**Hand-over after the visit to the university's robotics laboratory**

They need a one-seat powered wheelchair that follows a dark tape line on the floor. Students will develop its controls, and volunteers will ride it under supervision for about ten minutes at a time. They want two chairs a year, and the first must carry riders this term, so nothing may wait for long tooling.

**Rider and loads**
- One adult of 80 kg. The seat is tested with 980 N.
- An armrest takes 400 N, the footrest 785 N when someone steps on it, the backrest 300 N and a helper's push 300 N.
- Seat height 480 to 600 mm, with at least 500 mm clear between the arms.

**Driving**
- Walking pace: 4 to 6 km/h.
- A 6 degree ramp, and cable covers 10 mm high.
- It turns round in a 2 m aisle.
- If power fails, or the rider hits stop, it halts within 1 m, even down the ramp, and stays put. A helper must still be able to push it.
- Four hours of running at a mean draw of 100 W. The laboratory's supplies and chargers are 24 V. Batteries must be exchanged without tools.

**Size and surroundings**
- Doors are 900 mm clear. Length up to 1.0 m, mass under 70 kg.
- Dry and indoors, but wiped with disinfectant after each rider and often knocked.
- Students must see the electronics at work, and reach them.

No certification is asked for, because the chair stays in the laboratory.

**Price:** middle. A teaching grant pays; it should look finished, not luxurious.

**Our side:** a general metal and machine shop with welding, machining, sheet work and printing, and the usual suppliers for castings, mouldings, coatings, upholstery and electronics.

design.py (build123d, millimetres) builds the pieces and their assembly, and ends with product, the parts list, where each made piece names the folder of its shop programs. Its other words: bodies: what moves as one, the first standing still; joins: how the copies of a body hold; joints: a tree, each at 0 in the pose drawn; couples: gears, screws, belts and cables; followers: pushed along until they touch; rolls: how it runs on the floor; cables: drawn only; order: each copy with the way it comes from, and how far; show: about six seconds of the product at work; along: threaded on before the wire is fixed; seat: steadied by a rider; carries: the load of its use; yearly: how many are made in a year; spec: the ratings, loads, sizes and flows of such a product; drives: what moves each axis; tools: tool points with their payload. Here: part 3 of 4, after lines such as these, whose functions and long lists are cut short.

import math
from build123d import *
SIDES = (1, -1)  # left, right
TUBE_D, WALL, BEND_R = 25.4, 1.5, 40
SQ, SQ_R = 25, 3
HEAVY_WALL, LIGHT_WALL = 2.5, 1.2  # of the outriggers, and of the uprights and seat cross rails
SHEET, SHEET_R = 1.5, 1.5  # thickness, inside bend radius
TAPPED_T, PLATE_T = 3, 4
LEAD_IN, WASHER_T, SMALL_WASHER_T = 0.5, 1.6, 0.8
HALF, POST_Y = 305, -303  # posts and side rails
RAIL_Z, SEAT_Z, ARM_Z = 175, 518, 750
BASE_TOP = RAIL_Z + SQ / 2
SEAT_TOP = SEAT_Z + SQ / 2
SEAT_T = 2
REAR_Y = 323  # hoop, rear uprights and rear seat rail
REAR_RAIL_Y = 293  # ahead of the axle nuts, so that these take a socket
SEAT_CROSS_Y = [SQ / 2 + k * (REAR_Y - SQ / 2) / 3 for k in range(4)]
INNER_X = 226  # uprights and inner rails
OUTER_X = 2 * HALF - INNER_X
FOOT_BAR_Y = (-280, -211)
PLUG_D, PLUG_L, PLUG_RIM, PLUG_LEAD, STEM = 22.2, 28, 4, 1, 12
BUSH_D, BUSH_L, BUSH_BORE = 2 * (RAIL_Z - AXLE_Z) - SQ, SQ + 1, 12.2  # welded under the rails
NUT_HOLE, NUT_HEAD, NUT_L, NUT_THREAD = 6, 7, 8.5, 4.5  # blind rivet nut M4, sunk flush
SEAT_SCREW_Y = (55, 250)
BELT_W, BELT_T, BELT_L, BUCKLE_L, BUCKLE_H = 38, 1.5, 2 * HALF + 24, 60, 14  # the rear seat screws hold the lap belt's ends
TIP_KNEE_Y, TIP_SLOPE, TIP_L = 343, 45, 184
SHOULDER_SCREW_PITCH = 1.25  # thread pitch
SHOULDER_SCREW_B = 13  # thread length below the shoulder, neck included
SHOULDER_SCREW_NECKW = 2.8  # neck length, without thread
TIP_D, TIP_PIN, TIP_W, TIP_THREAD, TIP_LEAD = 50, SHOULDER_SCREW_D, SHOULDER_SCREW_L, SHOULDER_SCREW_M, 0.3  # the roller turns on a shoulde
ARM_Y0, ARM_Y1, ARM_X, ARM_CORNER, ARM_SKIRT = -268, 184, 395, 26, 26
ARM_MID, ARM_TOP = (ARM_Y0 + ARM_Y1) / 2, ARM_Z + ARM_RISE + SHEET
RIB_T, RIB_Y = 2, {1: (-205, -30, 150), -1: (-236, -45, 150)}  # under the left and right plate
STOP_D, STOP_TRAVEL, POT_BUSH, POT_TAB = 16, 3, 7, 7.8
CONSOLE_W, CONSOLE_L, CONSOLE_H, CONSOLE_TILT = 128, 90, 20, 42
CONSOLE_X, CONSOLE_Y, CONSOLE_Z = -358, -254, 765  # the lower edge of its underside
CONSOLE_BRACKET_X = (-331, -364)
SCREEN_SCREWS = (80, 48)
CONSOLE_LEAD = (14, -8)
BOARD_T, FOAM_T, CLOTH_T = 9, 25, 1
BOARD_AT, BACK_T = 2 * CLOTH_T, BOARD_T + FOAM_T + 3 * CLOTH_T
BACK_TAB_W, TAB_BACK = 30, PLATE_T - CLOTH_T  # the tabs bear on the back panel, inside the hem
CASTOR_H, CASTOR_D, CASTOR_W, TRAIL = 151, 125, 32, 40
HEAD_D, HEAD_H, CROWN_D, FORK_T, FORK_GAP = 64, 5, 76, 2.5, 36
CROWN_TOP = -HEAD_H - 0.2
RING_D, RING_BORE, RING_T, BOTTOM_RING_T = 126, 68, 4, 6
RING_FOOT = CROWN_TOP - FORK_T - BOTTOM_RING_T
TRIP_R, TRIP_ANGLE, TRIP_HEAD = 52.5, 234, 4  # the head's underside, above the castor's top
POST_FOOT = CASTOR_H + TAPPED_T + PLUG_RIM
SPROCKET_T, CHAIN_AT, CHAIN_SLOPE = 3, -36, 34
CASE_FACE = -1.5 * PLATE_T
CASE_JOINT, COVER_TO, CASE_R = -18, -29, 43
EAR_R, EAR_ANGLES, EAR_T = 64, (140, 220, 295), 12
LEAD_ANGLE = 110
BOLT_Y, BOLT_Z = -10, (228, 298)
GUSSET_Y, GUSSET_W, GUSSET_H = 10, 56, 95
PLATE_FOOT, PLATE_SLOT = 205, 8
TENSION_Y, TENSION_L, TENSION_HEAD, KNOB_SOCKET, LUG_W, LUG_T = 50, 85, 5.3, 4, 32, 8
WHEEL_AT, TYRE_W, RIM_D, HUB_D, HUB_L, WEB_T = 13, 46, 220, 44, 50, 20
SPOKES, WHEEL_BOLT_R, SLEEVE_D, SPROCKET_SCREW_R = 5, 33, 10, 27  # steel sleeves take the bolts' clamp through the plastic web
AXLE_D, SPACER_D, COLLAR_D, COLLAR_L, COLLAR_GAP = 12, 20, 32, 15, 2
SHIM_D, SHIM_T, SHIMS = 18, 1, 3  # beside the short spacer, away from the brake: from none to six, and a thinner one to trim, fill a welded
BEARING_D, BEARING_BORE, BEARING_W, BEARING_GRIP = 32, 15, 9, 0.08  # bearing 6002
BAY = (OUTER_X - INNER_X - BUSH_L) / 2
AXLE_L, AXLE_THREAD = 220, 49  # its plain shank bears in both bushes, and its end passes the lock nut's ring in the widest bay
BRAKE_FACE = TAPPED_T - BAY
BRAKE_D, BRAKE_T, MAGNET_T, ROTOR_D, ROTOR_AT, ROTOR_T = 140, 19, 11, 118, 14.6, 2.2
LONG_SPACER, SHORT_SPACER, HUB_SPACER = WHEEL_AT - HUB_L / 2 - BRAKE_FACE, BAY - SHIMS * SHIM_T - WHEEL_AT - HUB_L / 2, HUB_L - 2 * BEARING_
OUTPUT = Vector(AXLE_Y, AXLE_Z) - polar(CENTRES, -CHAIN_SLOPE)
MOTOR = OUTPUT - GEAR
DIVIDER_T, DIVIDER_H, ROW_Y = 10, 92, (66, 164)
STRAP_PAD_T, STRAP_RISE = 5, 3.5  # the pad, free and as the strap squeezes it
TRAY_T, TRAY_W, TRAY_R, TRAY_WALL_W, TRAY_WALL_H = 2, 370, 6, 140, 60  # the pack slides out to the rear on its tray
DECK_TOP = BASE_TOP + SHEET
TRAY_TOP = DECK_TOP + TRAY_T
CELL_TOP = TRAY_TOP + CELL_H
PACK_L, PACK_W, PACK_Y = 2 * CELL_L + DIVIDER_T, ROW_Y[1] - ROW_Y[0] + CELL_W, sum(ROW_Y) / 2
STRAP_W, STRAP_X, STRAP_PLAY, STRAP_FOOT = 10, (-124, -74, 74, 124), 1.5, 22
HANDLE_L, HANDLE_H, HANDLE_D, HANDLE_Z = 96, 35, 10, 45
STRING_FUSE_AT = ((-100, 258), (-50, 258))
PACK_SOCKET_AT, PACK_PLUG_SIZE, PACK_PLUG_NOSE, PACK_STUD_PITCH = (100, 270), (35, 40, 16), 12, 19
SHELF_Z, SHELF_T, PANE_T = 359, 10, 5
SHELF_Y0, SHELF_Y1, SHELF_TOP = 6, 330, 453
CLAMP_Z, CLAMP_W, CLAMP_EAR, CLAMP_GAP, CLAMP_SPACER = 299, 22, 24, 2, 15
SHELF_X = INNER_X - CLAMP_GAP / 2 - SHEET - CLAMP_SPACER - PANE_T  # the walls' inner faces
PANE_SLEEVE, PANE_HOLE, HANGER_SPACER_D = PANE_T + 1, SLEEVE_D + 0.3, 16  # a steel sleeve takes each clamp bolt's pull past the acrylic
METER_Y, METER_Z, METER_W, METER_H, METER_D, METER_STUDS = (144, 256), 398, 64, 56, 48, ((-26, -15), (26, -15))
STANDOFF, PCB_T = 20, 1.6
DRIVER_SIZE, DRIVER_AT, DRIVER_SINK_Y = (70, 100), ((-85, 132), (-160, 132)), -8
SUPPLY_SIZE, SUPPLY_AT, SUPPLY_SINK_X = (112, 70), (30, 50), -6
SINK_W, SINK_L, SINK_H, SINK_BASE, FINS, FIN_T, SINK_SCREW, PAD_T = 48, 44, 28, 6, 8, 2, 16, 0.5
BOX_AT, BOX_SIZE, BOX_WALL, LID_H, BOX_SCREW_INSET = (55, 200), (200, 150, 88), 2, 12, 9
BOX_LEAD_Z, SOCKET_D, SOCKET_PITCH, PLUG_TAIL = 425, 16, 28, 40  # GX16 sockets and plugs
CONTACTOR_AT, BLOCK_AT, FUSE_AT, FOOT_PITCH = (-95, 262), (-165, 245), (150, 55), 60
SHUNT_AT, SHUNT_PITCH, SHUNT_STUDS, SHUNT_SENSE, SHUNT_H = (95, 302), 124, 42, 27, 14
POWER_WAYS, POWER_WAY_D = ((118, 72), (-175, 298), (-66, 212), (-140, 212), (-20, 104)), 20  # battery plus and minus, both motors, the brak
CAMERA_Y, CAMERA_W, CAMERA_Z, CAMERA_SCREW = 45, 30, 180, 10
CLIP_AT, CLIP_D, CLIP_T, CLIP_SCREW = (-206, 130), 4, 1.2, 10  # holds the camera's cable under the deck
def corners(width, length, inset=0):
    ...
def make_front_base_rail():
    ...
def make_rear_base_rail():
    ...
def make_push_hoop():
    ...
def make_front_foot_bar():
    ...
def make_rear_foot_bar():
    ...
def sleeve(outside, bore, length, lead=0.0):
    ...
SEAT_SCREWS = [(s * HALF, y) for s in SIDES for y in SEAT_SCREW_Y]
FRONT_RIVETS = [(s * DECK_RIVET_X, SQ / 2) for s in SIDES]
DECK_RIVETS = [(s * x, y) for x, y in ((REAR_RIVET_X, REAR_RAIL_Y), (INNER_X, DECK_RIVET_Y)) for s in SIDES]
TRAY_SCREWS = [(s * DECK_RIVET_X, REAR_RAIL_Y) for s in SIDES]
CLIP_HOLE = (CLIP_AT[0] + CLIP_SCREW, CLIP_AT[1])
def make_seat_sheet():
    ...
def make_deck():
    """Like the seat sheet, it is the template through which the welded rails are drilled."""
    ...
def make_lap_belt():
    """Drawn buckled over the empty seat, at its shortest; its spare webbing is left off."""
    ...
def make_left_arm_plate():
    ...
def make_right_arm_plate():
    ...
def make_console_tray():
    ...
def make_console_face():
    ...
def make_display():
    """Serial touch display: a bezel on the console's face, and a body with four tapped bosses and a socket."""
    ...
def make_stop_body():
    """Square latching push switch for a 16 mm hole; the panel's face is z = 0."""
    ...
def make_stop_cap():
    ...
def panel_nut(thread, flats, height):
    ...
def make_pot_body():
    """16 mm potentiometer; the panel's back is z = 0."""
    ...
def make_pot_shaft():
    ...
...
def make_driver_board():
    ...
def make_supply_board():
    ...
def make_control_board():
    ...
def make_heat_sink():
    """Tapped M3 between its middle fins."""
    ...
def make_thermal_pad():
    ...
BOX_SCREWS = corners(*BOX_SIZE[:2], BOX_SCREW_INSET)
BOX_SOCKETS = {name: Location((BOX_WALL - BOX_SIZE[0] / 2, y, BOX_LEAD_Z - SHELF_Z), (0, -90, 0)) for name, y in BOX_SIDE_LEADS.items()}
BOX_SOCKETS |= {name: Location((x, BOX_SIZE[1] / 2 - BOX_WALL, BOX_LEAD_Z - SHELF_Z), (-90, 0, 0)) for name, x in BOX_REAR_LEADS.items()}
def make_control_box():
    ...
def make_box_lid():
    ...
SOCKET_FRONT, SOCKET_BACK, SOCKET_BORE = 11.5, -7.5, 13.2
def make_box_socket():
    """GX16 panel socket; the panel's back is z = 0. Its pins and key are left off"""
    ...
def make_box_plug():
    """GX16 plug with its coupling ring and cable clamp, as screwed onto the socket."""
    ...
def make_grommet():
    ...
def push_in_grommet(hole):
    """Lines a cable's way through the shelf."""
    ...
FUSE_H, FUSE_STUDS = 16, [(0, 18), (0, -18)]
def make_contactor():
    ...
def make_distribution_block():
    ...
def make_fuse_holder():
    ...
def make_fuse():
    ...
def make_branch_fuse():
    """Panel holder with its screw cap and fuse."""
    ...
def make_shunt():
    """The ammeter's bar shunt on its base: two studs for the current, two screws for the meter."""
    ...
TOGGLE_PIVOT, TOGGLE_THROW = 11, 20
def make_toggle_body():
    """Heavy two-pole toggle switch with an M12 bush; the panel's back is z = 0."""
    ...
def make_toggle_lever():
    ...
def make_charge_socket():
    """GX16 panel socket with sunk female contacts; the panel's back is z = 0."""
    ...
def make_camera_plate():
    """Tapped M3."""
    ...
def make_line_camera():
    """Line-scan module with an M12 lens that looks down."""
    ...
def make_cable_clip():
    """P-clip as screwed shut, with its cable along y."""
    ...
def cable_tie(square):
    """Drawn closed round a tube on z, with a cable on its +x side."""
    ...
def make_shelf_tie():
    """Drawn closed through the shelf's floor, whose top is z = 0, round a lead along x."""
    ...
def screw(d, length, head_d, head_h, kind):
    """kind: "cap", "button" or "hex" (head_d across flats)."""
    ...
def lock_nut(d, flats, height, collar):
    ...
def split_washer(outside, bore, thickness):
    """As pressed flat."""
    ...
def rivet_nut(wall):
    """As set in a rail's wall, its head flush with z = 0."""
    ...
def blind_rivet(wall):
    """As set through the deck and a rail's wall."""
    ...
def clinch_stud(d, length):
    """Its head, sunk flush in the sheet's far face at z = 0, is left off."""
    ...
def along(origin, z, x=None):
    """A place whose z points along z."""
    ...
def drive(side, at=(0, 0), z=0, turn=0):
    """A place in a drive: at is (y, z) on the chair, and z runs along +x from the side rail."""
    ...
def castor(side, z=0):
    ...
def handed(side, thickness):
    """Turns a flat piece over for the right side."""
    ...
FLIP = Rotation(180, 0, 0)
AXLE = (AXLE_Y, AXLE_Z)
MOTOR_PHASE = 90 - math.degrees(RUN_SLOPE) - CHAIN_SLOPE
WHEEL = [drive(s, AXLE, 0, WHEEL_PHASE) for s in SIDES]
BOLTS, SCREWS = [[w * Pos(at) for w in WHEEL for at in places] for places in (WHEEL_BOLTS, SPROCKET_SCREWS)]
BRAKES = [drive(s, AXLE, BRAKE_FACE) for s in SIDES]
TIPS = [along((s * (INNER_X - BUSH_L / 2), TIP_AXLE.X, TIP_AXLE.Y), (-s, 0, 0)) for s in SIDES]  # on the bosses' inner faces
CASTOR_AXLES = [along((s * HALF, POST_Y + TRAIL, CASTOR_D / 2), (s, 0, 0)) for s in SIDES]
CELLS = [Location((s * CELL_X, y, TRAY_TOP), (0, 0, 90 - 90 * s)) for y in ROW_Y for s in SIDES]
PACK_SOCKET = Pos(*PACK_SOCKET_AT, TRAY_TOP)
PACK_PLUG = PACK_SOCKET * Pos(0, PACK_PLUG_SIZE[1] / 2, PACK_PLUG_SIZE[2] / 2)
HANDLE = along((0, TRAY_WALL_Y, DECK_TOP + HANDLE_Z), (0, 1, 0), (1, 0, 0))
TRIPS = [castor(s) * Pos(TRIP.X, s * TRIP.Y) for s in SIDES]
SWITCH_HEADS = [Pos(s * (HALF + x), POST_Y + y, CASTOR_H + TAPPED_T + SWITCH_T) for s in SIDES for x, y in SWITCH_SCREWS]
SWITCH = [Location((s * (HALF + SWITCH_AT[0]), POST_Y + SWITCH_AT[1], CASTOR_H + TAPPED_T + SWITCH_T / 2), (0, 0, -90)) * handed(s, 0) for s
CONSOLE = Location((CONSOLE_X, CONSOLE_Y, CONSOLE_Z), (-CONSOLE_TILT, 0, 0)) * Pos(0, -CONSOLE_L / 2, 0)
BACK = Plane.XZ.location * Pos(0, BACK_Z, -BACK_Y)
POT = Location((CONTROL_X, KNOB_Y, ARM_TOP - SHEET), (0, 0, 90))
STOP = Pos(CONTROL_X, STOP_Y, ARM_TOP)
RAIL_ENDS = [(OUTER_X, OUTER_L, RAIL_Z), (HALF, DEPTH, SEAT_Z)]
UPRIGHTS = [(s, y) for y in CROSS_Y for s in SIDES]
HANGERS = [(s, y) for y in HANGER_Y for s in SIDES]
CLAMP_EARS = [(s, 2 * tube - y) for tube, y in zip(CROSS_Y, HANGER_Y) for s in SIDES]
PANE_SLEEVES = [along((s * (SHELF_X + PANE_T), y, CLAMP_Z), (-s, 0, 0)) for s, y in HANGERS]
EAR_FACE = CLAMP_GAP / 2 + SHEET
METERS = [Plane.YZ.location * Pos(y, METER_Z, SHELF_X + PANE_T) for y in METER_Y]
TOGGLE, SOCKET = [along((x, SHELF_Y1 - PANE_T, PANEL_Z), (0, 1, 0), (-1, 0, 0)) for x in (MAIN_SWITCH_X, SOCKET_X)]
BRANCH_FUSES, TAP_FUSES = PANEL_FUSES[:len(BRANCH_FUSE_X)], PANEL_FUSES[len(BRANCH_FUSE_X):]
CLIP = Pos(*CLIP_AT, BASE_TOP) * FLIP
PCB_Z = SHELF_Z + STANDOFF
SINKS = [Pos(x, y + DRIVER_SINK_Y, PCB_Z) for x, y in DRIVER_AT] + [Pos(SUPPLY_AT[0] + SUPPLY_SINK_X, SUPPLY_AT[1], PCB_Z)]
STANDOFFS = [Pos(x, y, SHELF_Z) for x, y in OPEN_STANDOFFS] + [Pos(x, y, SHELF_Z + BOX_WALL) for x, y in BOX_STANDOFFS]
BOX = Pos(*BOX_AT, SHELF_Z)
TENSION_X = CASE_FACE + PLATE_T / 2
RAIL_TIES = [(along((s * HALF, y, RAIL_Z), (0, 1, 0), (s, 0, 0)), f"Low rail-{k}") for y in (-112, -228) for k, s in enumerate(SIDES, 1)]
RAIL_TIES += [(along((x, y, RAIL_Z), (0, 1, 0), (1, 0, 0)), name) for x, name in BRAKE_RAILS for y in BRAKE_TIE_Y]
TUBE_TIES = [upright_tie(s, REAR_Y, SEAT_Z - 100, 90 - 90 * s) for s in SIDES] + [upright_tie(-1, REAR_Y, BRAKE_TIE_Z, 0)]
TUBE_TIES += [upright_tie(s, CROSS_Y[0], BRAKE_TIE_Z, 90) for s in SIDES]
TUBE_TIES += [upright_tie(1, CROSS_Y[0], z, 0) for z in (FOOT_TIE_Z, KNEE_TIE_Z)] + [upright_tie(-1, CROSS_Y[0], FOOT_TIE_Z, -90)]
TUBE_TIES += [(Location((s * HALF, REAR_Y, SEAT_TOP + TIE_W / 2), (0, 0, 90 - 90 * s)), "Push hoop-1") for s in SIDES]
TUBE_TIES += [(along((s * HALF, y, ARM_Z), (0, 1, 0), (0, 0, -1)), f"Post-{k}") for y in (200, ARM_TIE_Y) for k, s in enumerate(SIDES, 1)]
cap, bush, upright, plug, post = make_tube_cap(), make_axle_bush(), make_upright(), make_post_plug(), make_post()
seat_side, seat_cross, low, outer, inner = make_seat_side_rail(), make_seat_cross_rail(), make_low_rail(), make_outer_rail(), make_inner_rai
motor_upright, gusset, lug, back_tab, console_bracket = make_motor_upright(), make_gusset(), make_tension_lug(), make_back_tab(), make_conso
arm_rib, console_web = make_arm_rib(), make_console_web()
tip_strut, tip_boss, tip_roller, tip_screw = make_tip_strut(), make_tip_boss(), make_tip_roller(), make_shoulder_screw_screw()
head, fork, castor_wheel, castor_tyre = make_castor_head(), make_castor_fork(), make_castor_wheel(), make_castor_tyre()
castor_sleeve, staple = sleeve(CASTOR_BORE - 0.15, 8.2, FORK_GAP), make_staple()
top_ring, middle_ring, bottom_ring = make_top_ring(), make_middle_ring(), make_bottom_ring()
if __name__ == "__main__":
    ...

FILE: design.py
    switch_plate, switch_body, switch_lever = make_switch_plate(), make_switch_body(), make_switch_lever()
    motor_plate, stud, knob = make_motor_plate(), make_tension_stud(), make_tension_knob()
    case, cover, shell, motor_cap, armature, output = make_gear_case(), make_gear_cover(), make_motor_shell(), make_motor_cap(), make_armature(), make_output_shaft()
    motor_bearing, motor_sprocket, wheel_sprocket, chain = sleeve(*MOTOR_BEARING), make_motor_sprocket(), make_wheel_sprocket(), make_chain()
    output_bearing, motor_grommet = sleeve(*OUTPUT_BEARING), make_motor_grommet()
    centre, tyre, carrier = make_wheel_centre(), make_tyre(), make_sprocket_carrier()
    outer_ring, inner_ring = sleeve(BEARING_D, 21, BEARING_W), sleeve(20.4, BEARING_BORE, BEARING_W)
    shim, wheel_sleeve = sleeve(SHIM_D, AXLE_D + 0.1, SHIM_T), sleeve(SLEEVE_D, 6.4, WEB_T)
    brake_plate, brake_lug, brake_body, brake_rotor, brake_lever = make_brake_plate(), make_brake_lug(), make_brake_body(), make_brake_rotor(), make_brake_lever()
    long_spacer, short_spacer, hub_spacer = make_long_spacer(), make_short_spacer(), make_hub_spacer()
    battery, cross_strap, long_strap, strap_pad = make_battery(), make_cross_strap(), make_long_strap(), make_strap_pad()
    receptacle, fuse_holder, fuse, tray_screw = make_receptacle(), make_fuse_holder(), make_fuse(), make_tray_screw()
    cross_stud, stud3, stud4, stud5 = clinch_stud(3, 10), clinch_stud(3, 25), clinch_stud(4, 12), clinch_stud(5, 12)
    clamp, clamp_spacer, meter, window = make_clamp_half(), sleeve(HANGER_SPACER_D, 6.4, CLAMP_SPACER), make_meter(), make_meter_window()
    pane_sleeve, shelf_tie, tap_fuse, tap_nut = sleeve(SLEEVE_D, 6.4, PANE_SLEEVE), make_shelf_tie(), make_branch_fuse(), panel_nut(12, 14, 3)
    driver, sink, pad, standoff = make_driver_board(), make_heat_sink(), make_thermal_pad(), panel_nut(3, 5.5, STANDOFF)
    box_socket, box_plug, socket_nut, power_grommet = make_box_socket(), make_box_plug(), panel_nut(SOCKET_D, 19, 2.5), push_in_grommet(POWER_WAY_D)
    rail_tie, tube_tie, branch_fuse, fuse_nut = cable_tie(True), cable_tie(False), make_branch_fuse(), panel_nut(12, 14, 3)
    deck_rivet, front_rivet, rail_nut, tee_nut = blind_rivet(WALL), blind_rivet(HEAVY_WALL), rivet_nut(WALL), make_tee_nut()
    m3x8, m3x14, m3x20 = [screw(3, length, 5.5, 3, "cap") for length in (8, 14, 20)]
    m4x12, m4x20 = [screw(4, length, 7.6, 2.2, "button") for length in (12, 20)]
    m4x14_cap, m5x12 = screw(4, 14, 7, 4, "cap"), screw(5, 12, 9.5, 2.75, "button")
    m5x8, m5x25 = [screw(5, length, 8.5, 5, "cap") for length in (8, 25)]
    m6x16, m6x40 = [screw(6, length, 10.5, 3.3, "button") for length in (16, 40)]
    m6x16_cap, m6x35_cap = [screw(6, length, 10, 6, "cap") for length in (16, 35)]
    m8x20, m8x55 = [screw(8, length, 13, 5.3, "hex") for length in (20, 55)]
    axle, large_washer = screw(AXLE_D, AXLE_L, 18, 7.5, "hex"), sleeve(18, 6.4, WASHER_T)
    nut3, nut8, lock3, lock4 = panel_nut(3, 5.5, 2.4), panel_nut(8, 13, 6.8), lock_nut(3, 5.5, 2.4, 1.6), lock_nut(4, 7, 3.2, 1.8)
    lock5, lock6, lock8, lock12 = lock_nut(5, 8, 4.7, 1.5), lock_nut(6, 10, 5.2, 1.8), lock_nut(8, 13, 6.8, 2.4), lock_nut(12, 18, 10.8, 3.6)
    washer4, washer8 = sleeve(9, 4.3, SMALL_WASHER_T), sleeve(16, 8.4, WASHER_T)
    split3, split6 = split_washer(6.2, 3.1, SMALL_WASHER_T), split_washer(11.8, 6.1, WASHER_T)
    rearward = Rotation(0, 0, 90)
    assembly = Compound(children=[
        Pos(0, SQ / 2, RAIL_Z) * make_front_base_rail(),  # Front base rail-1
        *[Pos(s * OUTER_X, 0, RAIL_Z) * rearward * handed(s, 0) * outer for s in SIDES],  # Outer rail
        *[Pos(s * INNER_X, 0, RAIL_Z) * rearward * inner for s in SIDES],  # Inner rail
        Pos(0, REAR_RAIL_Y, RAIL_Z) * make_rear_base_rail(),  # Rear base rail-1
        *[Pos(s * HALF, 0, RAIL_Z) * rearward * low for s in SIDES],  # Low rail
        *[along((s * x - BUSH_L / 2, *AXLE), (1, 0, 0)) * bush for x in (OUTER_X, INNER_X) for s in SIDES],  # Axle bush
        *[Plane.YZ.location * Location((TIP_KNEE_Y, RAIL_Z, s * INNER_X), (0, 0, -TIP_SLOPE)) * tip_strut for s in SIDES],  # Tip strut
        *[place * FLIP * tip_boss for place in TIPS],  # Tip boss
        *[place * Pos(0, 0, TIP_W / 2) * tip_roller for place in TIPS],  # Tip roller
        *[place * tip_screw for place in TIPS],  # Tip screw
        *[place * Pos(*BRAKE_ANCHOR, -TAPPED_T - PLATE_T) * brake_lug for place in BRAKES],  # Brake lug
        *[along((s * x, y, z), (0, 1, 0), (1, 0, 0)) * cap for x, y, z in RAIL_ENDS for s in SIDES],  # Tube cap
        *[drive(s, z=-PLATE_T / 2) * motor_upright for s in SIDES],  # Motor upright
        *[Pos(s * HALF + PLATE_T / 2, GUSSET_Y + PLATE_T / 2, BASE_TOP) * Plane.XZ.location * gusset for s in SIDES],  # Gusset
        *[Pos(s * HALF + TENSION_X, TENSION_Y, RAIL_Z - LUG_T / 2) * lug for s in SIDES],  # Tension lug
        Pos(0, CAMERA_Y, CAMERA_Z) * make_camera_plate(),  # Camera plate-1
        Pos(0, 0, BASE_TOP) * make_deck(),  # Deck-1
        *[Pos(s * INNER_X, y, BASE_TOP) * upright for s, y in UPRIGHTS],  # Upright
        *[Pos(0, y, SEAT_Z) * seat_cross for y in SEAT_CROSS_Y],  # Seat cross rail
        *[Pos(s * HALF, 0, SEAT_Z) * rearward * seat_side for s in SIDES],  # Seat side rail
        Pos(0, REAR_Y, SEAT_TOP) * make_push_hoop(),  # Push hoop-1
        *[Pos(s * HALF, POST_Y, POST_FOOT) * post for s in SIDES],  # Post
        *[Pos(s * HALF, POST_Y, POST_FOOT - PLUG_RIM) * plug for s in SIDES],  # Post plug
        Pos(0, FOOT_BAR_Y[0], RAIL_Z) * make_front_foot_bar(),  # Front foot bar-1
        Pos(0, FOOT_BAR_Y[1], RAIL_Z) * make_rear_foot_bar(),  # Rear foot bar-1
        *[BACK * Location((x, y, -TAB_BACK), (0, 0, 0 if x > 0 else 180)) * back_tab for x, y in BACK_SCREWS],  # Back tab
        Pos(HALF, ARM_MID, ARM_TOP - SHEET) * make_left_arm_plate(),  # Left arm plate-1
        Location((-HALF, ARM_MID, ARM_TOP - SHEET), (0, 0, 180)) * make_right_arm_plate(),  # Right arm plate-1
        *[along((s * HALF, y, ARM_Z), (0, -s, 0), (s, 0, 0)) * arm_rib for s in SIDES for y in RIB_Y[s]],  # Arm rib
        *[Pos(x, CONSOLE_Y, CONSOLE_Z) * Plane.YZ.location * console_bracket for x in CONSOLE_BRACKET_X],  # Console bracket
        *[Pos(x + (PLATE_T - RIB_T) / 2, ARM_Y0 + SHEET, ARM_TOP - SHEET) * Plane.YZ.location * console_web for x in CONSOLE_BRACKET_X],  # Console web
        CONSOLE * make_console_tray(),  # Console tray-1
        CONSOLE * Pos(0, 0, CONSOLE_H - SHEET) * make_console_face(),  # Console face-1
        Pos(0, 0, SEAT_TOP) * make_seat_sheet(),  # Seat sheet-1

        *[Pos(x, y, DECK_TOP) * deck_rivet for x, y in DECK_RIVETS],  # Deck rivet
        *[Pos(x, y, DECK_TOP) * front_rivet for x, y in FRONT_RIVETS],  # Front rivet
        *[Pos(x, y, SEAT_TOP) * rail_nut for x, y in SEAT_SCREWS],  # Seat nut
        *[Pos(x, y, SEAT_TOP + SEAT_T + (BELT_T if y == SEAT_SCREW_Y[-1] else 0)) * m4x12 for x, y in SEAT_SCREWS],  # Seat screw
        Pos(0, SEAT_SCREW_Y[-1], SEAT_TOP + SEAT_T) * make_lap_belt(),  # Lap belt-1
        *[Pos(x, y, BASE_TOP) * rail_nut for x, y in TRAY_SCREWS],  # Deck nut
        BACK * Pos(0, 0, CLOTH_T) * make_back_panel(),  # Back panel-1
        BACK * Pos(0, 0, BOARD_AT) * make_back_board(),  # Back board-1
        BACK * Pos(0, 0, BOARD_AT + BOARD_T) * make_back_foam(),  # Back foam-1
        BACK * make_back_cover(),  # Back cover-1
        BACK * make_back_piping(),  # Back piping-1
        *[BACK * place * FLIP * staple for place in STAPLES],  # Staple
        *[BACK * Pos(x, y, BOARD_AT + BOARD_T) * tee_nut for x, y in BACK_SCREWS],  # Tee nut
        *[BACK * Pos(x, y, -TAB_BACK) * FLIP * split6 for x, y in BACK_SCREWS],  # Back lock washer
        *[BACK * Pos(x, y, -TAB_BACK - WASHER_T) * FLIP * m6x16_cap for x, y in BACK_SCREWS],  # Back screw
        CONSOLE * make_display(),  # Display-1
        *[CONSOLE * Pos(x, y, 0) * FLIP * m3x8 for x, y in corners(*SCREEN_SCREWS)],  # Display screw
        STOP * make_stop_body(),  # Stop button body-1
        STOP * make_stop_cap(),  # Stop button cap-1
        STOP * Pos(0, 0, -SHEET) * FLIP * panel_nut(STOP_D, 19, 3),  # Stop button nut-1
        POT * make_pot_body(),  # Potentiometer body-1
        POT * make_pot_shaft(),  # Potentiometer shaft-1
        POT * Pos(0, 0, SHEET) * panel_nut(POT_BUSH, 10, 2),  # Potentiometer nut-1
        POT * Pos(0, 0, 3) * make_speed_knob(),  # Speed knob-1
        *[castor(s) * head for s in SIDES],  # Castor head
        *[castor(s) * fork for s in SIDES],  # Castor fork
        *[castor(s) * Location(CASTOR_AXLE, (90, 0, 0)) * castor_wheel for s in SIDES],  # Castor wheel
        *[castor(s) * Location(CASTOR_AXLE, (90, 0, 0)) * castor_tyre for s in SIDES],  # Castor tyre
        *[place * Pos(0, 0, -FORK_GAP / 2) * castor_sleeve for place in CASTOR_AXLES],  # Castor sleeve
        *[place * Pos(0, 0, FORK_GAP / 2 + FORK_T) * m8x55 for place in CASTOR_AXLES],  # Castor bolt
        *[place * FLIP * Pos(0, 0, FORK_GAP / 2 + FORK_T) * lock8 for place in CASTOR_AXLES],  # Castor nut
        *[castor(s, CROWN_TOP) * handed(s, RING_T) * top_ring for s in SIDES],  # Top ring
        *[castor(s, CROWN_TOP - FORK_T) * handed(s, FORK_T) * middle_ring for s in SIDES],  # Middle ring
        *[castor(s, RING_FOOT) * handed(s, BOTTOM_RING_T) * bottom_ring for s in SIDES],  # Bottom ring
        *[castor(s, CROWN_TOP + RING_T) * Pos(p.X, s * p.Y) * m4x12 for s in SIDES for p in RING_SCREWS],  # Ring screw
        *[place * Pos(0, 0, TRIP_HEAD) * m5x25 for place in TRIPS],  # Trip screw
        *[place * Pos(0, 0, RING_FOOT) * FLIP * lock5 for place in TRIPS],  # Trip nut
        *[Pos(s * HALF, POST_Y, CASTOR_H) * Rotation(0, 0, 90 - 90 * s) * handed(s, TAPPED_T) * switch_plate for s in SIDES],  # Switch plate
        *[place * switch_body for place in SWITCH],  # Castor switch body
        *[place * switch_lever for place in SWITCH],  # Castor switch lever
        *[place * split3 for place in SWITCH_HEADS],  # Switch lock washer
        *[place * Pos(0, 0, SMALL_WASHER_T) * m3x14 for place in SWITCH_HEADS],  # Switch screw
        *[drive(s, z=CASE_FACE) * motor_plate for s in SIDES],  # Motor plate
        *[drive(s, MOTOR) * case for s in SIDES],  # Gear case
        *[drive(s, MOTOR) * cover for s in SIDES],  # Gear cover
        *[drive(s, MOTOR) * shell for s in SIDES],  # Motor shell
        *[drive(s, MOTOR) * motor_cap for s in SIDES],  # Motor cap
        *[drive(s, MOTOR, 0, LEAD_ANGLE) * motor_grommet for s in SIDES],  # Motor grommet
        *[drive(s, MOTOR) * armature for s in SIDES],  # Motor armature
        *[drive(s, OUTPUT, 0, MOTOR_PHASE) * output for s in SIDES],  # Gearbox output
        *[drive(s, OUTPUT if out else MOTOR, z) * motor_bearing for s in SIDES for out, z in MOTOR_BEARINGS],  # Motor bearing
        *[drive(s, OUTPUT, CASE_JOINT) * FLIP * output_bearing for s in SIDES],  # Output bearing
        *[drive(s, OUTPUT, 0, MOTOR_PHASE) * motor_sprocket for s in SIDES],  # Motor sprocket
        *[drive(s, OUTPUT, SPROCKET_HUB[0] - WASHER_T) * washer8 for s in SIDES],  # Sprocket washer
        *[drive(s, OUTPUT, SPROCKET_HUB[0] - WASHER_T) * FLIP * lock8 for s in SIDES],  # Sprocket nut
        *[drive(s, MOTOR + ear, -PLATE_T / 2) * split6 for s in SIDES for ear in EARS],  # Motor lock washer
        *[drive(s, MOTOR + ear, WASHER_T - PLATE_T / 2) * m6x16_cap for s in SIDES for ear in EARS],  # Motor screw
        *[drive(s, (BOLT_Y, z), PLATE_T / 2) * m8x20 for s in SIDES for z in BOLT_Z],  # Plate bolt
        *[drive(s, (BOLT_Y, z), CASE_FACE - WASHER_T) * washer8 for s in SIDES for z in BOLT_Z],  # Plate washer
        *[drive(s, (BOLT_Y, z), CASE_FACE - WASHER_T) * FLIP * lock8 for s in SIDES for z in BOLT_Z],  # Plate nut
        *[Pos(s * HALF + TENSION_X, TENSION_Y, PLATE_FOOT - TENSION_L) * stud for s in SIDES],  # Tension screw
        *[Pos(s * HALF + TENSION_X, TENSION_Y, PLATE_FOOT - TENSION_L - TENSION_HEAD + KNOB_SOCKET) * knob for s in SIDES],  # Tension knob
        *[Pos(s * HALF + TENSION_X, TENSION_Y, RAIL_Z + LUG_T / 2) * nut8 for s in SIDES],  # Tension nut
        *[drive(s, OUTPUT, CHAIN_AT, -CHAIN_SLOPE) * chain for s in SIDES],  # Chain
        *[w * Pos(0, 0, WHEEL_AT) * centre for w in WHEEL],  # Wheel centre
        *[w * Pos(0, 0, WHEEL_AT) * tyre for w in WHEEL],  # Tyre
        *[w * Pos(0, 0, WHEEL_AT + z) * outer_ring for w in WHEEL for z in (-HUB_L / 2, HUB_SPACER / 2)],  # Bearing outer ring
        *[w * Pos(0, 0, WHEEL_AT + z) * inner_ring for w in WHEEL for z in (-HUB_L / 2, HUB_SPACER / 2)],  # Bearing inner ring
        *[w * Pos(0, 0, WHEEL_AT - HUB_SPACER / 2) * hub_spacer for w in WHEEL],  # Hub spacer
        *[w * Pos(0, 0, BRAKE_FACE) * long_spacer for w in WHEEL],  # Long spacer
        *[w * Pos(0, 0, BAY - k * SHIM_T) * FLIP * shim for w in WHEEL for k in range(SHIMS)],  # Axle shim
        *[w * Pos(0, 0, BAY - SHIMS * SHIM_T) * FLIP * short_spacer for w in WHEEL],  # Short spacer
        *[w * Pos(0, 0, CHAIN_AT + SPROCKET_T / 2) * carrier for w in WHEEL],  # Sprocket carrier
        *[w * Pos(0, 0, CHAIN_AT - SPROCKET_T / 2) * wheel_sprocket for w in WHEEL],  # Wheel sprocket
        *[place * Pos(0, 0, CHAIN_AT - SPROCKET_T / 2) * FLIP * m5x12 for place in SCREWS],  # Sprocket screw
        *[place * Pos(0, 0, WHEEL_AT - WEB_T / 2) * wheel_sleeve for place in BOLTS],  # Wheel sleeve
        *[place * Pos(0, 0, WHEEL_AT + WEB_T / 2) * large_washer for place in BOLTS],  # Wheel washer
        *[place * Pos(0, 0, WHEEL_AT + WEB_T / 2 + WASHER_T) * m6x35_cap for place in BOLTS],  # Wheel bolt
        *[place * Pos(0, 0, -TAPPED_T) * brake_plate for place in BRAKES],  # Brake plate
        *[place * brake_body for place in BRAKES],  # Brake body
        *[place * brake_lever for place in BRAKES],  # Brake lever
        *[w * Pos(0, 0, BRAKE_FACE) * brake_rotor for w in WHEEL],  # Brake rotor
        *[place * Pos(at.X, at.Y, MAGNET_T) * m4x14_cap for place in BRAKES for at in BRAKE_SCREWS],  # Brake screw
        *[place * Pos(*BRAKE_ANCHOR, -TAPPED_T - PLATE_T) * FLIP * m5x8 for place in BRAKES],  # Anchor screw
        *[along((s * (OUTER_X + BUSH_L / 2), *AXLE), (s, 0, 0), (0, 1, 0)) * axle for s in SIDES],  # Axle
        *[along((s * (INNER_X - BUSH_L / 2), *AXLE), (-s, 0, 0)) * lock12 for s in SIDES],  # Axle nut
        Pos(0, 0, DECK_TOP) * make_battery_tray(),  # Battery tray-1
        *[Pos(x, y, TRAY_TOP) * tray_screw for x, y in TRAY_SCREWS],  # Tray screw
        HANDLE * make_pack_handle(),  # Pack handle-1
        *[HANDLE * Pos(s * HANDLE_L / 2, 0, -TRAY_T) * FLIP * m4x12 for s in SIDES],  # Handle screw
        *[place * battery for place in CELLS],  # Battery
        *[place * blade * receptacle for place in CELLS for blade in BLADES],  # Receptacle
        Pos(-DIVIDER_T / 2, PACK_Y, TRAY_TOP + DIVIDER_H / 2) * Plane.YZ.location * make_battery_divider(),  # Battery divider-1
        *[Pos(x, PACK_Y, TRAY_TOP) * rearward * cross_strap for x in STRAP_X],  # Cross strap
        *[Pos(0, y, TRAY_TOP) * long_strap for y in ROW_Y],  # Long strap
        *[Pos(0, y, CELL_TOP + STRAP_RISE - STRAP_PAD_T) * strap_pad for y in ROW_Y],  # Strap pad
        *[Pos(x, y, DECK_TOP) * stud5 for x, y in STRAP_STUDS],  # Strap stud
        *[Pos(x, y, TRAY_TOP + SHEET) * lock5 for x, y in STRAP_STUDS],  # Strap nut
        *[Pos(x, y, DECK_TOP) * cross_stud for x, y in CROSS_STUDS],  # Cross strap stud
        *[Pos(x, y, TRAY_TOP + SHEET) * lock3 for x, y in CROSS_STUDS],  # Cross strap nut
        *[Pos(*at, TRAY_TOP) * fuse_holder for at in STRING_FUSE_AT],  # String fuse holder
        *[Pos(*at, TRAY_TOP + FUSE_H) * fuse for at in STRING_FUSE_AT],  # String fuse
        *[Pos(x, y, DECK_TOP) * stud4 for x, y in HOLDER_STUDS],  # Holder stud
        *[Pos(x, y, TRAY_TOP + 3) * lock4 for x, y in HOLDER_STUDS],  # Holder nut
        PACK_SOCKET * make_pack_socket(),  # Pack socket-1
        *[Pos(x, y, DECK_TOP) * stud3 for x, y in SOCKET_STUDS],  # Socket stud
        *[Pos(x, y, TRAY_TOP + PACK_PLUG_SIZE[2]) * lock3 for x, y in SOCKET_STUDS],  # Pack socket nut
        PACK_PLUG * make_pack_plug(),  # Pack plug-1
        Pos(0, 0, SHELF_Z - SHELF_T) * make_shelf_floor(),  # Shelf floor-1
        Plane.YZ.offset(SHELF_X).location * make_left_shelf_side(),  # Left shelf side-1
        Plane.YZ.offset(-SHELF_X - PANE_T).location * make_right_shelf_side(),  # Right shelf side-1
        Plane.XZ.offset(-SHELF_Y1).location * make_shelf_back(),  # Shelf back-1
        *[Location((s * INNER_X, y, CLAMP_Z), (0, 0, 90 - 90 * s * way)) * clamp for way in SIDES for s, y in UPRIGHTS],  # Clamp half
        *[along((s * (INNER_X + EAR_FACE), y, CLAMP_Z), (s, 0, 0)) * m6x16 for s, y in CLAMP_EARS],  # Clamp screw
        *[along((s * (INNER_X - EAR_FACE), y, CLAMP_Z), (-s, 0, 0)) * lock6 for s, y in CLAMP_EARS],  # Clamp nut
        *[along((s * (INNER_X + EAR_FACE), y, CLAMP_Z), (s, 0, 0)) * m6x40 for s, y in HANGERS],  # Hanger screw
        *[along((s * (INNER_X - EAR_FACE), y, CLAMP_Z), (-s, 0, 0)) * clamp_spacer for s, y in HANGERS],  # Hanger spacer
        *[place * pane_sleeve for place in PANE_SLEEVES],  # Hanger sleeve
        *[place * Pos(0, 0, PANE_SLEEVE) * large_washer for place in PANE_SLEEVES],  # Hanger washer
        *[place * Pos(0, 0, PANE_SLEEVE + WASHER_T) * lock6 for place in PANE_SLEEVES],  # Hanger nut
        METERS[0] * meter,  # Voltmeter-1
        METERS[0] * window,  # Voltmeter window-1
        METERS[1] * meter,  # Ammeter-1
        METERS[1] * window,  # Ammeter window-1
        *[m * Pos(x, y, -PANE_T) * FLIP * nut3 for m in METERS for x, y in METER_STUDS],  # Meter nut
        TOGGLE * make_toggle_body(),  # Main switch body-1
        TOGGLE * make_toggle_lever(),  # Main switch lever-1
        TOGGLE * Pos(0, 0, PANE_T) * panel_nut(12, 15, 2.5),  # Main switch nut-1
        SOCKET * make_charge_socket(),  # Charge socket-1
        SOCKET * Pos(0, 0, PANE_T) * socket_nut,  # Charge socket nut-1
        *[place * branch_fuse for place in BRANCH_FUSES],  # Branch fuse holder
        *[place * Pos(0, 0, -PANE_T) * FLIP * fuse_nut for place in BRANCH_FUSES],  # Branch fuse nut
        *[place * tap_fuse for place in TAP_FUSES],  # Tap fuse holder
        *[place * Pos(0, 0, -PANE_T) * FLIP * tap_nut for place in TAP_FUSES],  # Tap fuse nut
        Pos(*SHUNT_AT, SHELF_Z) * make_shunt(),  # Shunt-1
        Pos(*CONTACTOR_AT, SHELF_Z) * make_contactor(),  # Contactor-1
        Pos(*BLOCK_AT, SHELF_Z) * make_distribution_block(),  # Distribution block-1
        Pos(*FUSE_AT, SHELF_Z) * fuse_holder,  # Fuse holder-1
        Pos(*FUSE_AT, SHELF_Z + FUSE_H) * fuse,  # Fuse-1
        *[Pos(x, y, SHELF_Z + 3) * m4x20 for x, y in FEET],  # Foot screw
        *[Pos(x, y, SHELF_Z - SHELF_T) * FLIP * lock4 for x, y in FEET],  # Foot nut
        BOX * make_control_box(),  # Control box-1
        BOX * Pos(0, 0, BOX_SIZE[2] + LID_H) * FLIP * make_box_lid(),  # Box lid-1
        *[BOX * Pos(x, y, BOX_SIZE[2] + LID_H) * m4x20 for x, y in BOX_SCREWS],  # Lid screw
        *[BOX * place * box_socket for place in BOX_SOCKETS.values()],  # Box socket
        *[BOX * place * Pos(0, 0, BOX_WALL) * socket_nut for place in BOX_SOCKETS.values()],  # Box socket nut
        *[BOX * place * box_plug for place in BOX_SOCKETS.values()],  # Box plug
        CONSOLE * Pos(*CONSOLE_LEAD, SHEET) * make_grommet(),  # Grommet-1
        *[Pos(x, y, SHELF_Z) * power_grommet for x, y in POWER_WAYS],  # Power grommet
        *[place * standoff for place in STANDOFFS],  # Standoff
        *[Pos(x, y, SHELF_Z - SHELF_T) * FLIP * m3x20 for x, y in OPEN_STANDOFFS + BOX_STANDOFFS],  # Standoff screw
        *[place * Pos(0, 0, STANDOFF + PCB_T) * m3x8 for place in STANDOFFS],  # Board screw
        *[Pos(*at, PCB_Z) * driver for at in DRIVER_AT],  # Driver board
        Pos(*SUPPLY_AT, PCB_Z) * make_supply_board(),  # Supply board-1
        Pos(*BOX_AT, PCB_Z + BOX_WALL) * make_control_board(),  # Control board-1
        *[place * Pos(0, 0, PCB_T) * pad for place in SINKS],  # Thermal pad
        *[place * Pos(0, 0, PCB_T + PAD_T) * sink for place in SINKS],  # Heat sink
        *[place * Pos(x, y) * FLIP * m3x8 for place in SINKS for x, y in SINK_SCREWS],  # Sink screw
        Pos(0, CAMERA_Y, CAMERA_Z) * make_line_camera(),  # Line camera-1
        *[Pos(s * CAMERA_SCREW, CAMERA_Y, CAMERA_Z - 5) * FLIP * m3x8 for s in SIDES],  # Camera screw
        CLIP * make_cable_clip(),  # Cable clip-1
        Pos(*CLIP_HOLE, DECK_TOP) * m4x12,  # Clip screw-1
        CLIP * Pos(CLIP_SCREW, 0, 2 * CLIP_T) * washer4,  # Clip washer-1
        CLIP * Pos(CLIP_SCREW, 0, 2 * CLIP_T + SMALL_WASHER_T) * lock4,  # Clip nut-1
        *[place * rail_tie for place, _ in RAIL_TIES],  # Rail tie
        *[place * tube_tie for place, _ in TUBE_TIES],  # Tube tie
        *[Pos(0, 0, SHELF_Z) * place * shelf_tie for place in TIE_PLACES],  # Shelf tie
    ])

# ---------------------------------------------------------------- product

STAINLESS = "stainless steel 304"


def made(name, material, finish, **more):
    return {name: {"folder": name.lower().replace(" ", "_"), "material": material, "finish": finish, **more}}


def bought(name, material, finish, grams, **more):
    return {"bought": name, "material": material, "finish": finish, "grams": grams, **more}


def thread(male, d, pitch, start, end, at=(0, 0)):
    x, y = tuple(at)[:2]
    return {"male": male, "d": d, "pitch": pitch, "from": [x, y, start], "to": [x, y, end]}


def copies(name, count, first=1):
    return [f"{name}-{k}" for k in range(first, first + count)]


def point(place, x=0, y=0, z=0):
    return list((place * Pos(x, y, z)).position)


def put(names, way, travel, **more):
    return {"put": [names] if isinstance(names, str) else names, "from": list(way), "travel": travel, **more}


GEARMOTOR = "DC gear motor MY1016Z, 24 V 250 W 3000 rpm, with spur gearbox 9.78:1 and suppression capacitor"
CASTOR = "swivel castor fork for a wheel of 125, stem M12 x 25, 100 kg"
CASTOR_WHEEL = "solid wheel 125 x 32, bore 12, roller bearing, rubber on a steel centre, 100 kg"
REAR_WHEEL = "wheel 12 inch, 304 x 46, five spokes, for two 6002 bearings, 80 kg"
BRAKE = "flat spring-applied brake 30 N m, 24 V 24 W, 140 x 19, closed, square drive 32, with release lever and its switch"
MICROSWITCH = "V3 limit switch with roller lever, 5 A"
STOP_BUTTON = "latching stop button, square, 16 mm, 1 NC, 3 A 24 V"
POTENTIOMETER = "rotary potentiometer 16 mm, 10k linear, D shaft 15, M7"
MAIN_SWITCH = "toggle switch M12, two poles, on-off, 50 A 24 V"
CHARGE_SOCKET = "keyed charge socket, 16 mm, 3 female contacts, 7 A"
BRANCH_FUSE = "panel fuse holder M12, with ceramic fuse 5 x 20, T5A"
TAP_FUSE = "panel fuse holder M12, with ceramic fuse 5 x 20, T1A"
BOX_SOCKET = "keyed panel socket GX16, 2 to 8 pins, 5 A"  # as many as its header on the board: castors 2, console 4, drivers 5, power 6, left arm 7, camera 8
THUMB_SCREW = "knurled thumb screw M8 x 85, nylon head 38"
JUNCTION_BOX = "clear acrylic box 200 x 150 x 100, glued to order"
VOLTMETER, AMMETER = "panel meter 85C1, 30 V DC", "panel meter 85C1, 50 A DC, for a 75 mV shunt"
METER_THREADS = [thread(True, 3, 0.5, 0, -12, at) for at in METER_STUDS]

WELDED = ["Front base rail", "Outer rail", "Inner rail", "Rear base rail", "Low rail", "Axle bush", "Tube cap", "Motor upright", "Gusset", "Upright",
          "Seat cross rail", "Seat side rail", "Push hoop", "Post", "Front foot bar", "Rear foot bar", "Back tab", "Left arm plate", "Right arm plate",
          "Arm rib", "Console web", "Console bracket", "Console tray", "Console face", "Tip strut", "Brake lug"]
# Screws without a lock nut or lock washer have a nylon locking patch, which does not craze the plastics; the castors' stems and the rollers' screws get thread lock.
STANDARD = {"Back screw": "ISO4762 M6x16", "Motor screw": "ISO4762 M6x16", "Wheel bolt": "ISO4762 M6x35", "Display screw": "ISO4762 M3x8",
            "Sprocket screw": "ISO7380 M5x12", "Brake screw": "ISO4762 M4x14", "Anchor screw": "ISO4762 M5x8", "Handle screw": "ISO7380 M4x12",
            "Strap stud": "STUD M5x12", "Holder stud": "STUD M4x12", "Socket stud": "STUD M3x25", "Holder nut": "ISO10511 M4", "Pack socket nut": "ISO10511 M3",
            "Cross strap stud": "STUD M3x10", "Cross strap nut": "ISO10511 M3",
            "Seat screw": "ISO7380 M4x12", "Clip screw": "ISO7380 M4x12", "Clip washer": "ISO7089 M4", "Clip nut": "ISO10511 M4", "Trip nut": "ISO7040 M5",
            "Board screw": "ISO4762 M3x8", "Sink screw": "ISO4762 M3x8", "Camera screw": "ISO4762 M3x8", "Switch screw": "ISO4762 M3x14",
            "Standoff screw": "ISO4762 M3x20", "Ring screw": "ISO7380 M4x12", "Foot screw": "ISO7380 M4x20", "Lid screw": "ISO7380 M4x20",
            "Castor bolt": "ISO4017 M8x55", "Trip screw": "ISO4762 M5x25", "Clamp screw": "ISO7380 M6x16", "Hanger screw": "ISO7380 M6x40",
            "Plate bolt": "ISO4017 M8x20", "Meter nut": "ISO4032 M3", "Foot nut": "ISO10511 M4", "Tension nut": "ISO4032 M8", "Strap nut": "ISO7040 M5",
            "Castor nut": "ISO7040 M8", "Clamp nut": "ISO7040 M6", "Hanger nut": "ISO7040 M6", "Plate nut": "ISO7040 M8", "Sprocket nut": "ISO7040 M8",
            "Axle nut": "ISO7040 M12", "Plate washer": "ISO7089 M8",
            "Sprocket washer": "ISO7089 M8", "Bearing outer ring": "BEARING 6002", "Bearing inner ring": "BEARING 6002"}

pieces = {
    **{name: piece for each in WELDED + ["Deck", "Seat sheet", "Cross strap", "Long strap", "Long spacer", "Short spacer", "Hub spacer"]
       for name, piece in made(each, STAINLESS, "stainless steel").items()},
    **made("Post plug", STAINLESS, "stainless steel", threads=[thread(False, STEM, 1.75, 0, PLUG_L)]),
    **made("Tension lug", STAINLESS, "stainless steel", threads=[thread(False, 8, 1.25, 0, LUG_T)]),
    **made("Tip boss", STAINLESS, "stainless steel", threads=[thread(False, TIP_THREAD, 1.25, 0, BUSH_L)]),
    **made("Brake plate", STAINLESS, "stainless steel",
           threads=[thread(False, 4, 0.7, 0, TAPPED_T, at) for at in BRAKE_SCREWS] + [thread(False, 5, 0.8, 0, TAPPED_T, BRAKE_ANCHOR)]),
    **made("Camera plate", STAINLESS, "stainless steel"),
    **made("Switch plate", STAINLESS, "stainless steel"),
    # The backrest's cloth is polyester with a polyurethane face; it holds no PVC, so the laser may cut it
    **made("Back panel", "fabric", "#1c1f22 plastic"),
    **made("Back cover", "fabric", "#1c1f22 plastic"),
    **made("Back board", "plywood", "plywood"),
    **made("Back foam", "foam", "#d8cf9a plastic"),
    **made("Top ring", "aluminium 5052-H32", "#b4b4c0 paint"),
    **made("Middle ring", "aluminium 5052-H32", "aluminium"),
    **made("Bottom ring", "aluminium 5052-H32", "#b4b4c0 paint",
           threads=[thread(False, 4, 0.7, 0, BOTTOM_RING_T, at) for at in RING_SCREWS] + [thread(False, 5, 0.8, 0, BOTTOM_RING_T, TRIP)]),
    **made("Motor plate", "mild steel S235", "black paint"),
    **made("Battery tray", "aluminium 5052-H32", "aluminium"),
    **made("Sprocket carrier", "aluminium 6061-T6", "aluminium"),
    **made("Wheel sprocket", "steel C45", "blackened steel"),
    **made("Strap pad", "foam", "black rubber"),
    **made("Battery divider", "ABS", "#55585a plastic"),
    **made("Shelf floor", "acrylic", "clear"),
    **made("Left shelf side", "acrylic", "clear"),
    **made("Right shelf side", "acrylic", "clear"),
    **made("Shelf back", "acrylic", "clear"),
    **made("Driver board", "FR4", "green"),
    **made("Supply board", "FR4", "green"),
    **made("Control board", "FR4", "green"),
    **made("Thermal pad", "silicone", "grey rubber"),
    **made("Heat sink", "aluminium 6063-T6", "black anodised aluminium"),
    **{name: {"bought": size, "finish": "stainless steel"} for name, size in STANDARD.items()},
    **{name: bought("stainless blind rivet 4 x 8, dome, grip 2.5 to 4.5", STAINLESS, "stainless steel", 1.3, set=True) for name in ("Deck rivet", "Front rivet")},
    **{name: bought("stainless blind rivet nut M4, reduced head, sheet 0.5-3", STAINLESS, "stainless steel", 1.1, set=True,
                    threads=[thread(False, 4, 0.7, NUT_THREAD - NUT_L, -NUT_L)]) for name in ("Seat nut", "Deck nut")},
    **{name: bought("split lock washer M6, 6.1 x 11.8 x 1.6", "spring steel", "zinc steel", 0.9) for name in ("Motor lock washer", "Back lock washer")},
    "Switch lock washer": bought("split lock washer M3, 3.1 x 6.2 x 0.8", "spring steel", "zinc steel", 0.1),
    "Tee nut": bought("drive-in nut M6 x 9, flange 19", "mild steel", "zinc steel", 3.8, threads=[thread(False, 6, 1, -7.7, 1.3)]),
    "Staple": bought("staple 71/8, crown 9.2 x leg 8, upholstery", "zinc steel", "zinc steel", 0.076),
    "Back piping": bought("upholstery piping 2 mm, black, 1.65 m", "fabric", "#1c1f22 plastic", 4),
    "Lap belt": bought("lap belt 38 mm, wipeable coated webbing, push buckle, 0.6 to 1.2 m, end plates for M4", "fabric", "#1c1f22 plastic", 180),
    "Tip roller": bought("anti-tip wheel 50 x 20, bore 10, plain bearing, 80 kg", "PA6", "black plastic", 36),

    "Tip screw": bought("shoulder screw 10 x 20, M8, ISO 7379, 12.9", "alloy steel 12.9", "blackened steel", 26.6,
                        threads=[thread(True, TIP_THREAD, SHOULDER_SCREW_PITCH, -SHOULDER_SCREW_NECKW, -SHOULDER_SCREW_B)]),
    "Display": bought("serial touch display 4 inch, 5 V 1.2 W", "ABS", "#4a4c52 plastic", 110,
                      threads=[thread(False, 3, 0.5, SHEET, SHEET + 8, at) for at in corners(*SCREEN_SCREWS)]),
    "Grommet": bought("rubber grommet for a 20 mm hole, 20 x 16, 1.5 mm panel", "rubber", "black rubber", 1.5),
    "Box socket": bought(BOX_SOCKET, "zinc alloy", "nickel", 9, threads=[thread(True, SOCKET_D, 1, 0, SOCKET_FRONT)]),
    "Box socket nut": bought("nut of " + BOX_SOCKET, "brass", "nickel", 1.4, threads=[thread(False, SOCKET_D, 1, 0, 2.5)]),
    "Box plug": bought("keyed cable plug GX16, 2 to 8 contacts, 5 A, for cables to 7 mm", "zinc alloy", "nickel", 17, threads=[thread(False, SOCKET_D, 1, 5.5, SOCKET_FRONT)]),
    "Power grommet": bought("push-in rubber sleeve grommet 20 x 16 x 10", "rubber", "black rubber", 1.8),
    "Stop button body": bought(STOP_BUTTON, "PA6", "#7a1c22 plastic", 8, threads=[thread(True, STOP_D, 1, 0, -12)]),
    "Stop button cap": bought(STOP_BUTTON, "PC", "#e0222a plastic", 1.5),
    "Stop button nut": bought(STOP_BUTTON, "PA6", "black plastic", 1, threads=[thread(False, STOP_D, 1, 0, 3)]),
    "Potentiometer body": bought(POTENTIOMETER, "zinc steel", "zinc steel", 6.5, threads=[thread(True, POT_BUSH, 0.75, 1, 7)]),
    "Potentiometer shaft": bought(POTENTIOMETER, "aluminium", "aluminium", 1.3),
    "Potentiometer nut": bought(POTENTIOMETER, "nickel brass", "nickel", 0.8, threads=[thread(False, POT_BUSH, 0.75, 0, 2)]),
    "Speed knob": bought("fluted control knob 15, push-on, for a 6 mm D shaft", "ABS", "#4a4038 plastic", 2.5),
    "Castor head": bought(CASTOR, "zinc steel", "zinc steel", 110, threads=[thread(True, STEM, 1.75, 0, 25)]),
    "Castor fork": bought(CASTOR, "zinc steel", "zinc steel", 185),
    "Castor wheel": bought(CASTOR_WHEEL, "zinc steel", "zinc steel", 130),
    "Castor tyre": bought(CASTOR_WHEEL, "rubber", "black rubber", 250),
    "Castor sleeve": bought("castor axle tube 12 x 8 x 36", "zinc steel", "zinc steel", 16),
    "Castor switch body": bought(MICROSWITCH, "pbt", "black plastic", 6.1),
    "Castor switch lever": bought(MICROSWITCH, STAINLESS, "stainless steel", 0.8),
    "Gear case": bought(GEARMOTOR, "aluminium A380", "aluminium", 400, threads=[thread(False, 6, 1, CASE_FACE, CASE_FACE - EAR_T, ear) for ear in EARS]),
    "Gear cover": bought(GEARMOTOR, "aluminium A380", "aluminium", 100),
    "Motor shell": bought(GEARMOTOR, "mild steel", "black paint", 620),
    "Motor cap": bought(GEARMOTOR, "aluminium A380", "aluminium", 170),
    "Motor armature": bought(GEARMOTOR, "steel", "copper", 800),
    "Gearbox output": bought(GEARMOTOR, "steel", "steel", 280, threads=[thread(True, 8, 1.25, SEAT_END, SHAFT_END)]),
    "Motor bearing": bought(GEARMOTOR, "steel", "steel", 19),
    "Output bearing": bought(GEARMOTOR, "steel", "steel", 30),
    "Motor grommet": bought(GEARMOTOR, "rubber", "black rubber", 2),
    "Motor sprocket": bought("sprocket 081, 9 teeth, bore 11, keyway 4, hardened", "steel C45", "blackened steel", 34),
    "Brake body": bought(BRAKE, "steel", "blackened steel", 1600),
    "Brake rotor": bought(BRAKE, "steel", "blackened steel", 120),
    "Brake lever": bought(BRAKE, "zinc steel", "black plastic", 25),
    "Chain": bought("roller chain 081, 12.7 x 3.3, 60 pitches with a connecting link", "steel", "blackened steel", 200),
    "Tension screw": bought(THUMB_SCREW, "zinc steel", "zinc steel", 36, threads=[thread(True, 8, 1.25, 0, TENSION_L)]),
    "Tension knob": bought(THUMB_SCREW, "PA6", "#e4dcc4 plastic", 16),
    # The wheels' sleeve holes and the box's socket and screw holes are drilled at fitting, but drawn as bought.
    "Wheel centre": bought(REAR_WHEEL, "PP", "#f02a1e plastic", 520),
    "Tyre": bought(REAR_WHEEL, "rubber", "black rubber", 800),
    "Wheel sleeve": bought("steel spacer sleeve 10 x 6.4 x 20", "zinc steel", "zinc steel", 7.3),
    **{name: bought("large washer ISO7093 M6, 18 x 1.6", "zinc steel", "zinc steel", 2.8) for name in ("Wheel washer", "Hanger washer")},
    "Axle shim": bought("shim ring DIN 988, 12 x 18 x 1", "steel", "steel", 1.1),
    "Axle": bought("hexagon bolt ISO 4014 M12 x 220, 10.9, plain shank", "steel", "zinc steel", 206, threads=[thread(True, AXLE_D, 1.75, AXLE_THREAD - AXLE_L, -AXLE_L)]),
    "Battery": bought("sealed lead-acid battery 12 V 12 Ah, 151 x 98 x 95", "ABS", "#25282a plastic", 3600),
    "Receptacle": bought("fully insulated push-on receptacle 6.3 x 0.8, yellow, 4 to 6 mm2", "PA6", "#e8c020 plastic", 1.7),
    "Tray screw": bought("knurled thumb screw M4 x 12, with collar, head 16 x 9.5", "stainless steel 303", "stainless steel", 8.7, threads=[thread(True, 4, 0.7, 0, -12)]),
    "Pack handle": bought("bow handle 96 x 35, d10, tapped M4", "aluminium", "aluminium", 29, threads=[thread(False, 4, 0.7, 0, 12, (s * HANDLE_L / 2, 0)) for s in SIDES]),
    "Pack socket": bought("keyed two-pole battery connector 50 A, shrouded, screw-down half", "PC", "#8a8d90 plastic", 32),
    "Pack plug": bought("keyed two-pole battery connector 50 A, shrouded, cable half", "PC", "#8a8d90 plastic", 32),
    "String fuse": bought("maxi blade fuse 25 A 32 V", "PA6", "#9a9c9e plastic", 6),
    "Shunt": bought("ammeter shunt 50 A 75 mV, on an insulating base", "brass", "brass", 110),
    "Clamp half": bought("two-bolt pipe clamp 25, 22 wide, one half", "zinc steel", "zinc steel", 19),
    "Hanger spacer": bought("aluminium spacer M6 x 15, outside 16", "aluminium", "aluminium", 6.8),
    "Hanger sleeve": bought("steel spacer sleeve 10 x 6.4 x 6", "zinc steel", "zinc steel", 2.2),
    "Voltmeter": bought(VOLTMETER, "ABS", "black plastic", 55, threads=METER_THREADS),
    "Voltmeter window": bought(VOLTMETER, "acrylic", "white plastic", 8),
    "Ammeter": bought(AMMETER, "ABS", "black plastic", 55, threads=METER_THREADS),
    "Ammeter window": bought(AMMETER, "acrylic", "white plastic", 8),
    "Main switch body": bought(MAIN_SWITCH, "bakelite", "black plastic", 30, threads=[thread(True, 12, 0.75, 0, 12)]),
    "Main switch lever": bought(MAIN_SWITCH, "brass", "nickel", 4),
    "Main switch nut": bought(MAIN_SWITCH, "brass", "nickel", 2, threads=[thread(False, 12, 0.75, 0, 2.5)]),
    "Charge socket": bought(CHARGE_SOCKET, "zinc alloy", "nickel", 12, threads=[thread(True, SOCKET_D, 1, 0, SOCKET_FRONT)]),
    "Charge socket nut": bought(CHARGE_SOCKET, "brass", "nickel", 1.4, threads=[thread(False, SOCKET_D, 1, 0, 2.5)]),
    "Contactor": bought("contactor 60 A, one make contact, coil 12 V 3 W", "PA6-GF30", "black plastic", 140),
    "Branch fuse holder": bought(BRANCH_FUSE, "PA6-GF30", "black plastic", 7, threads=[thread(True, 12, 1, 0, -12)]),
    "Branch fuse nut": bought(BRANCH_FUSE, "PA6-GF30", "black plastic", 0.4, threads=[thread(False, 12, 1, 0, 3)]),
    "Tap fuse holder": bought(TAP_FUSE, "PA6-GF30", "black plastic", 7, threads=[thread(True, 12, 1, 0, -12)]),
    "Tap fuse nut": bought(TAP_FUSE, "PA6-GF30", "black plastic", 0.4, threads=[thread(False, 12, 1, 0, 3)]),
    "Distribution block": bought("two-pole distribution block 60 A, four studs a pole", "PA6-GF30", "black plastic", 70),
    **{name: bought("maxi blade fuse holder 60 A", "PA6-GF30", "#c8c8cc plastic", 25) for name in ("Fuse holder", "String fuse holder")},
    "Fuse": bought("maxi blade fuse 40 A 32 V", "PA6", "#5560a8 plastic", 6),
    "Control box": bought(JUNCTION_BOX, "acrylic", "clear", 325, threads=[thread(False, 4, 0.7, BOX_SIZE[2], BOX_SIZE[2] - 12, at) for at in BOX_SCREWS]),
    "Box lid": bought("lid of " + JUNCTION_BOX, "acrylic", "clear", 130),
    "Standoff": bought("brass pillar M3 x 20, tapped through", "brass", "brass", 3.5, threads=[thread(False, 3, 0.5, 0, STANDOFF)]),
    "Line camera": bought("line-scan camera module TSL1401, 128 pixels, 5 V", "ABS", "black plastic", 12),
    "Cable clip": bought("nylon P-clip 4 mm, 10 wide, M4, black", "pa66", "black plastic", 0.5),
    "Rail tie": bought("cable tie 3.6 x 200, nylon, 180 N", "pa66", "white plastic", 0.7, flexible=True),
    **{name: bought("cable tie 3.6 x 140, nylon, 180 N", "pa66", "white plastic", 0.6, flexible=True) for name in ("Tube tie", "Shelf tie")},
}

# TIG welds, but for the spot-welded battery cage; the folded corners of the arm plates and the console are welded shut too
welds = [("Front base rail-1", "Camera plate-1"), ("Console tray-1", "Console face-1"), ("Left arm plate-1", "Post-1"), ("Right arm plate-1", "Post-2")]
welds += [(strap_copy, other) for strap_copy in copies("Long strap", 2) for other in copies("Cross strap", len(STRAP_X))]
welds += [(tab, "Push hoop-1") for tab in copies("Back tab", 4)]
joins = [["Back foam-1", "Back board-1", "glue"], ["Back panel-1", "Back board-1", "glue"],
         ["Speed knob-1", "Potentiometer shaft-1", "press"], ["Fuse-1", "Fuse holder-1", "press"], ["Battery divider-1", "Battery tray-1", "glue"],
         ["Shelf back-1", "Shelf floor-1", "glue"], ["Back piping-1", "Back cover-1", "sew"], ["Pack plug-1", "Pack socket-1", "press"]]
joins += [[f"{meter} window-1", f"{meter}-1", "glue"] for meter in ("Voltmeter", "Ammeter")]
joins += [[side, other, "glue"] for side in ("Left shelf side-1", "Right shelf side-1") for other in ("Shelf floor-1", "Shelf back-1")]
joins += [[f"Clamp half-{k + half}", f"Upright-{k}", "clamp"] for k in range(1, 5) for half in (0, 4)]
joins += [[nut, "Back board-1", "press"] for nut in copies("Tee nut", 4)]
joins += [[block, "Battery tray-1", "rests"] for block in copies("Battery", 4)]
joins += [[terminal, f"Battery-{k // 2 + 1}", "press"] for k, terminal in enumerate(copies("Receptacle", 8))]
CLINCHED = copies("Strap stud", 4) + copies("Cross strap stud", len(CROSS_STUDS)) + copies("Holder stud", 4) + copies("Socket stud", 2)
joins += [[stud_copy, "Battery tray-1", "press"] for stud_copy in CLINCHED]
joins += [[f"{name}-{k}", tube, "tie"] for name, ties in (("Rail tie", RAIL_TIES), ("Tube tie", TUBE_TIES)) for k, (_, tube) in enumerate(ties, 1)]
joins += [[tie, "Shelf floor-1", "tie"] for tie in copies("Shelf tie", len(TIE_PLACES))]
FOOT_BARS = ["Front foot bar-1", "Rear foot bar-1"]
SHELF_GROMMETS = copies("Power grommet", len(POWER_WAYS))
joins += [[ring, "Shelf floor-1", "press"] for ring in SHELF_GROMMETS]
bodies = {"frame": ["Front base rail-1"], "speed knob": ["Potentiometer shaft-1", "Speed knob-1"],
          "stop button": ["Stop button cap-1"], "main switch": ["Main switch lever-1"]}
joints = [{"name": "speed knob", "type": "hinge", "on": "frame", "moves": "speed knob", "at": point(POT), "axis": [0, 0, -1], "range": [0, 270]},
          {"name": "stop button", "type": "slide", "on": "frame", "moves": "stop button", "at": point(STOP), "axis": [0, 0, -1], "range": [0, STOP_TRAVEL]},
          {"name": "main switch", "type": "hinge", "on": "frame", "moves": "main switch", "at": point(TOGGLE, z=TOGGLE_PIVOT), "axis": [-1, 0, 0], "range": [0, TOGGLE_THROW]}]
couples, followers, drives, wheels = [], [], [], []
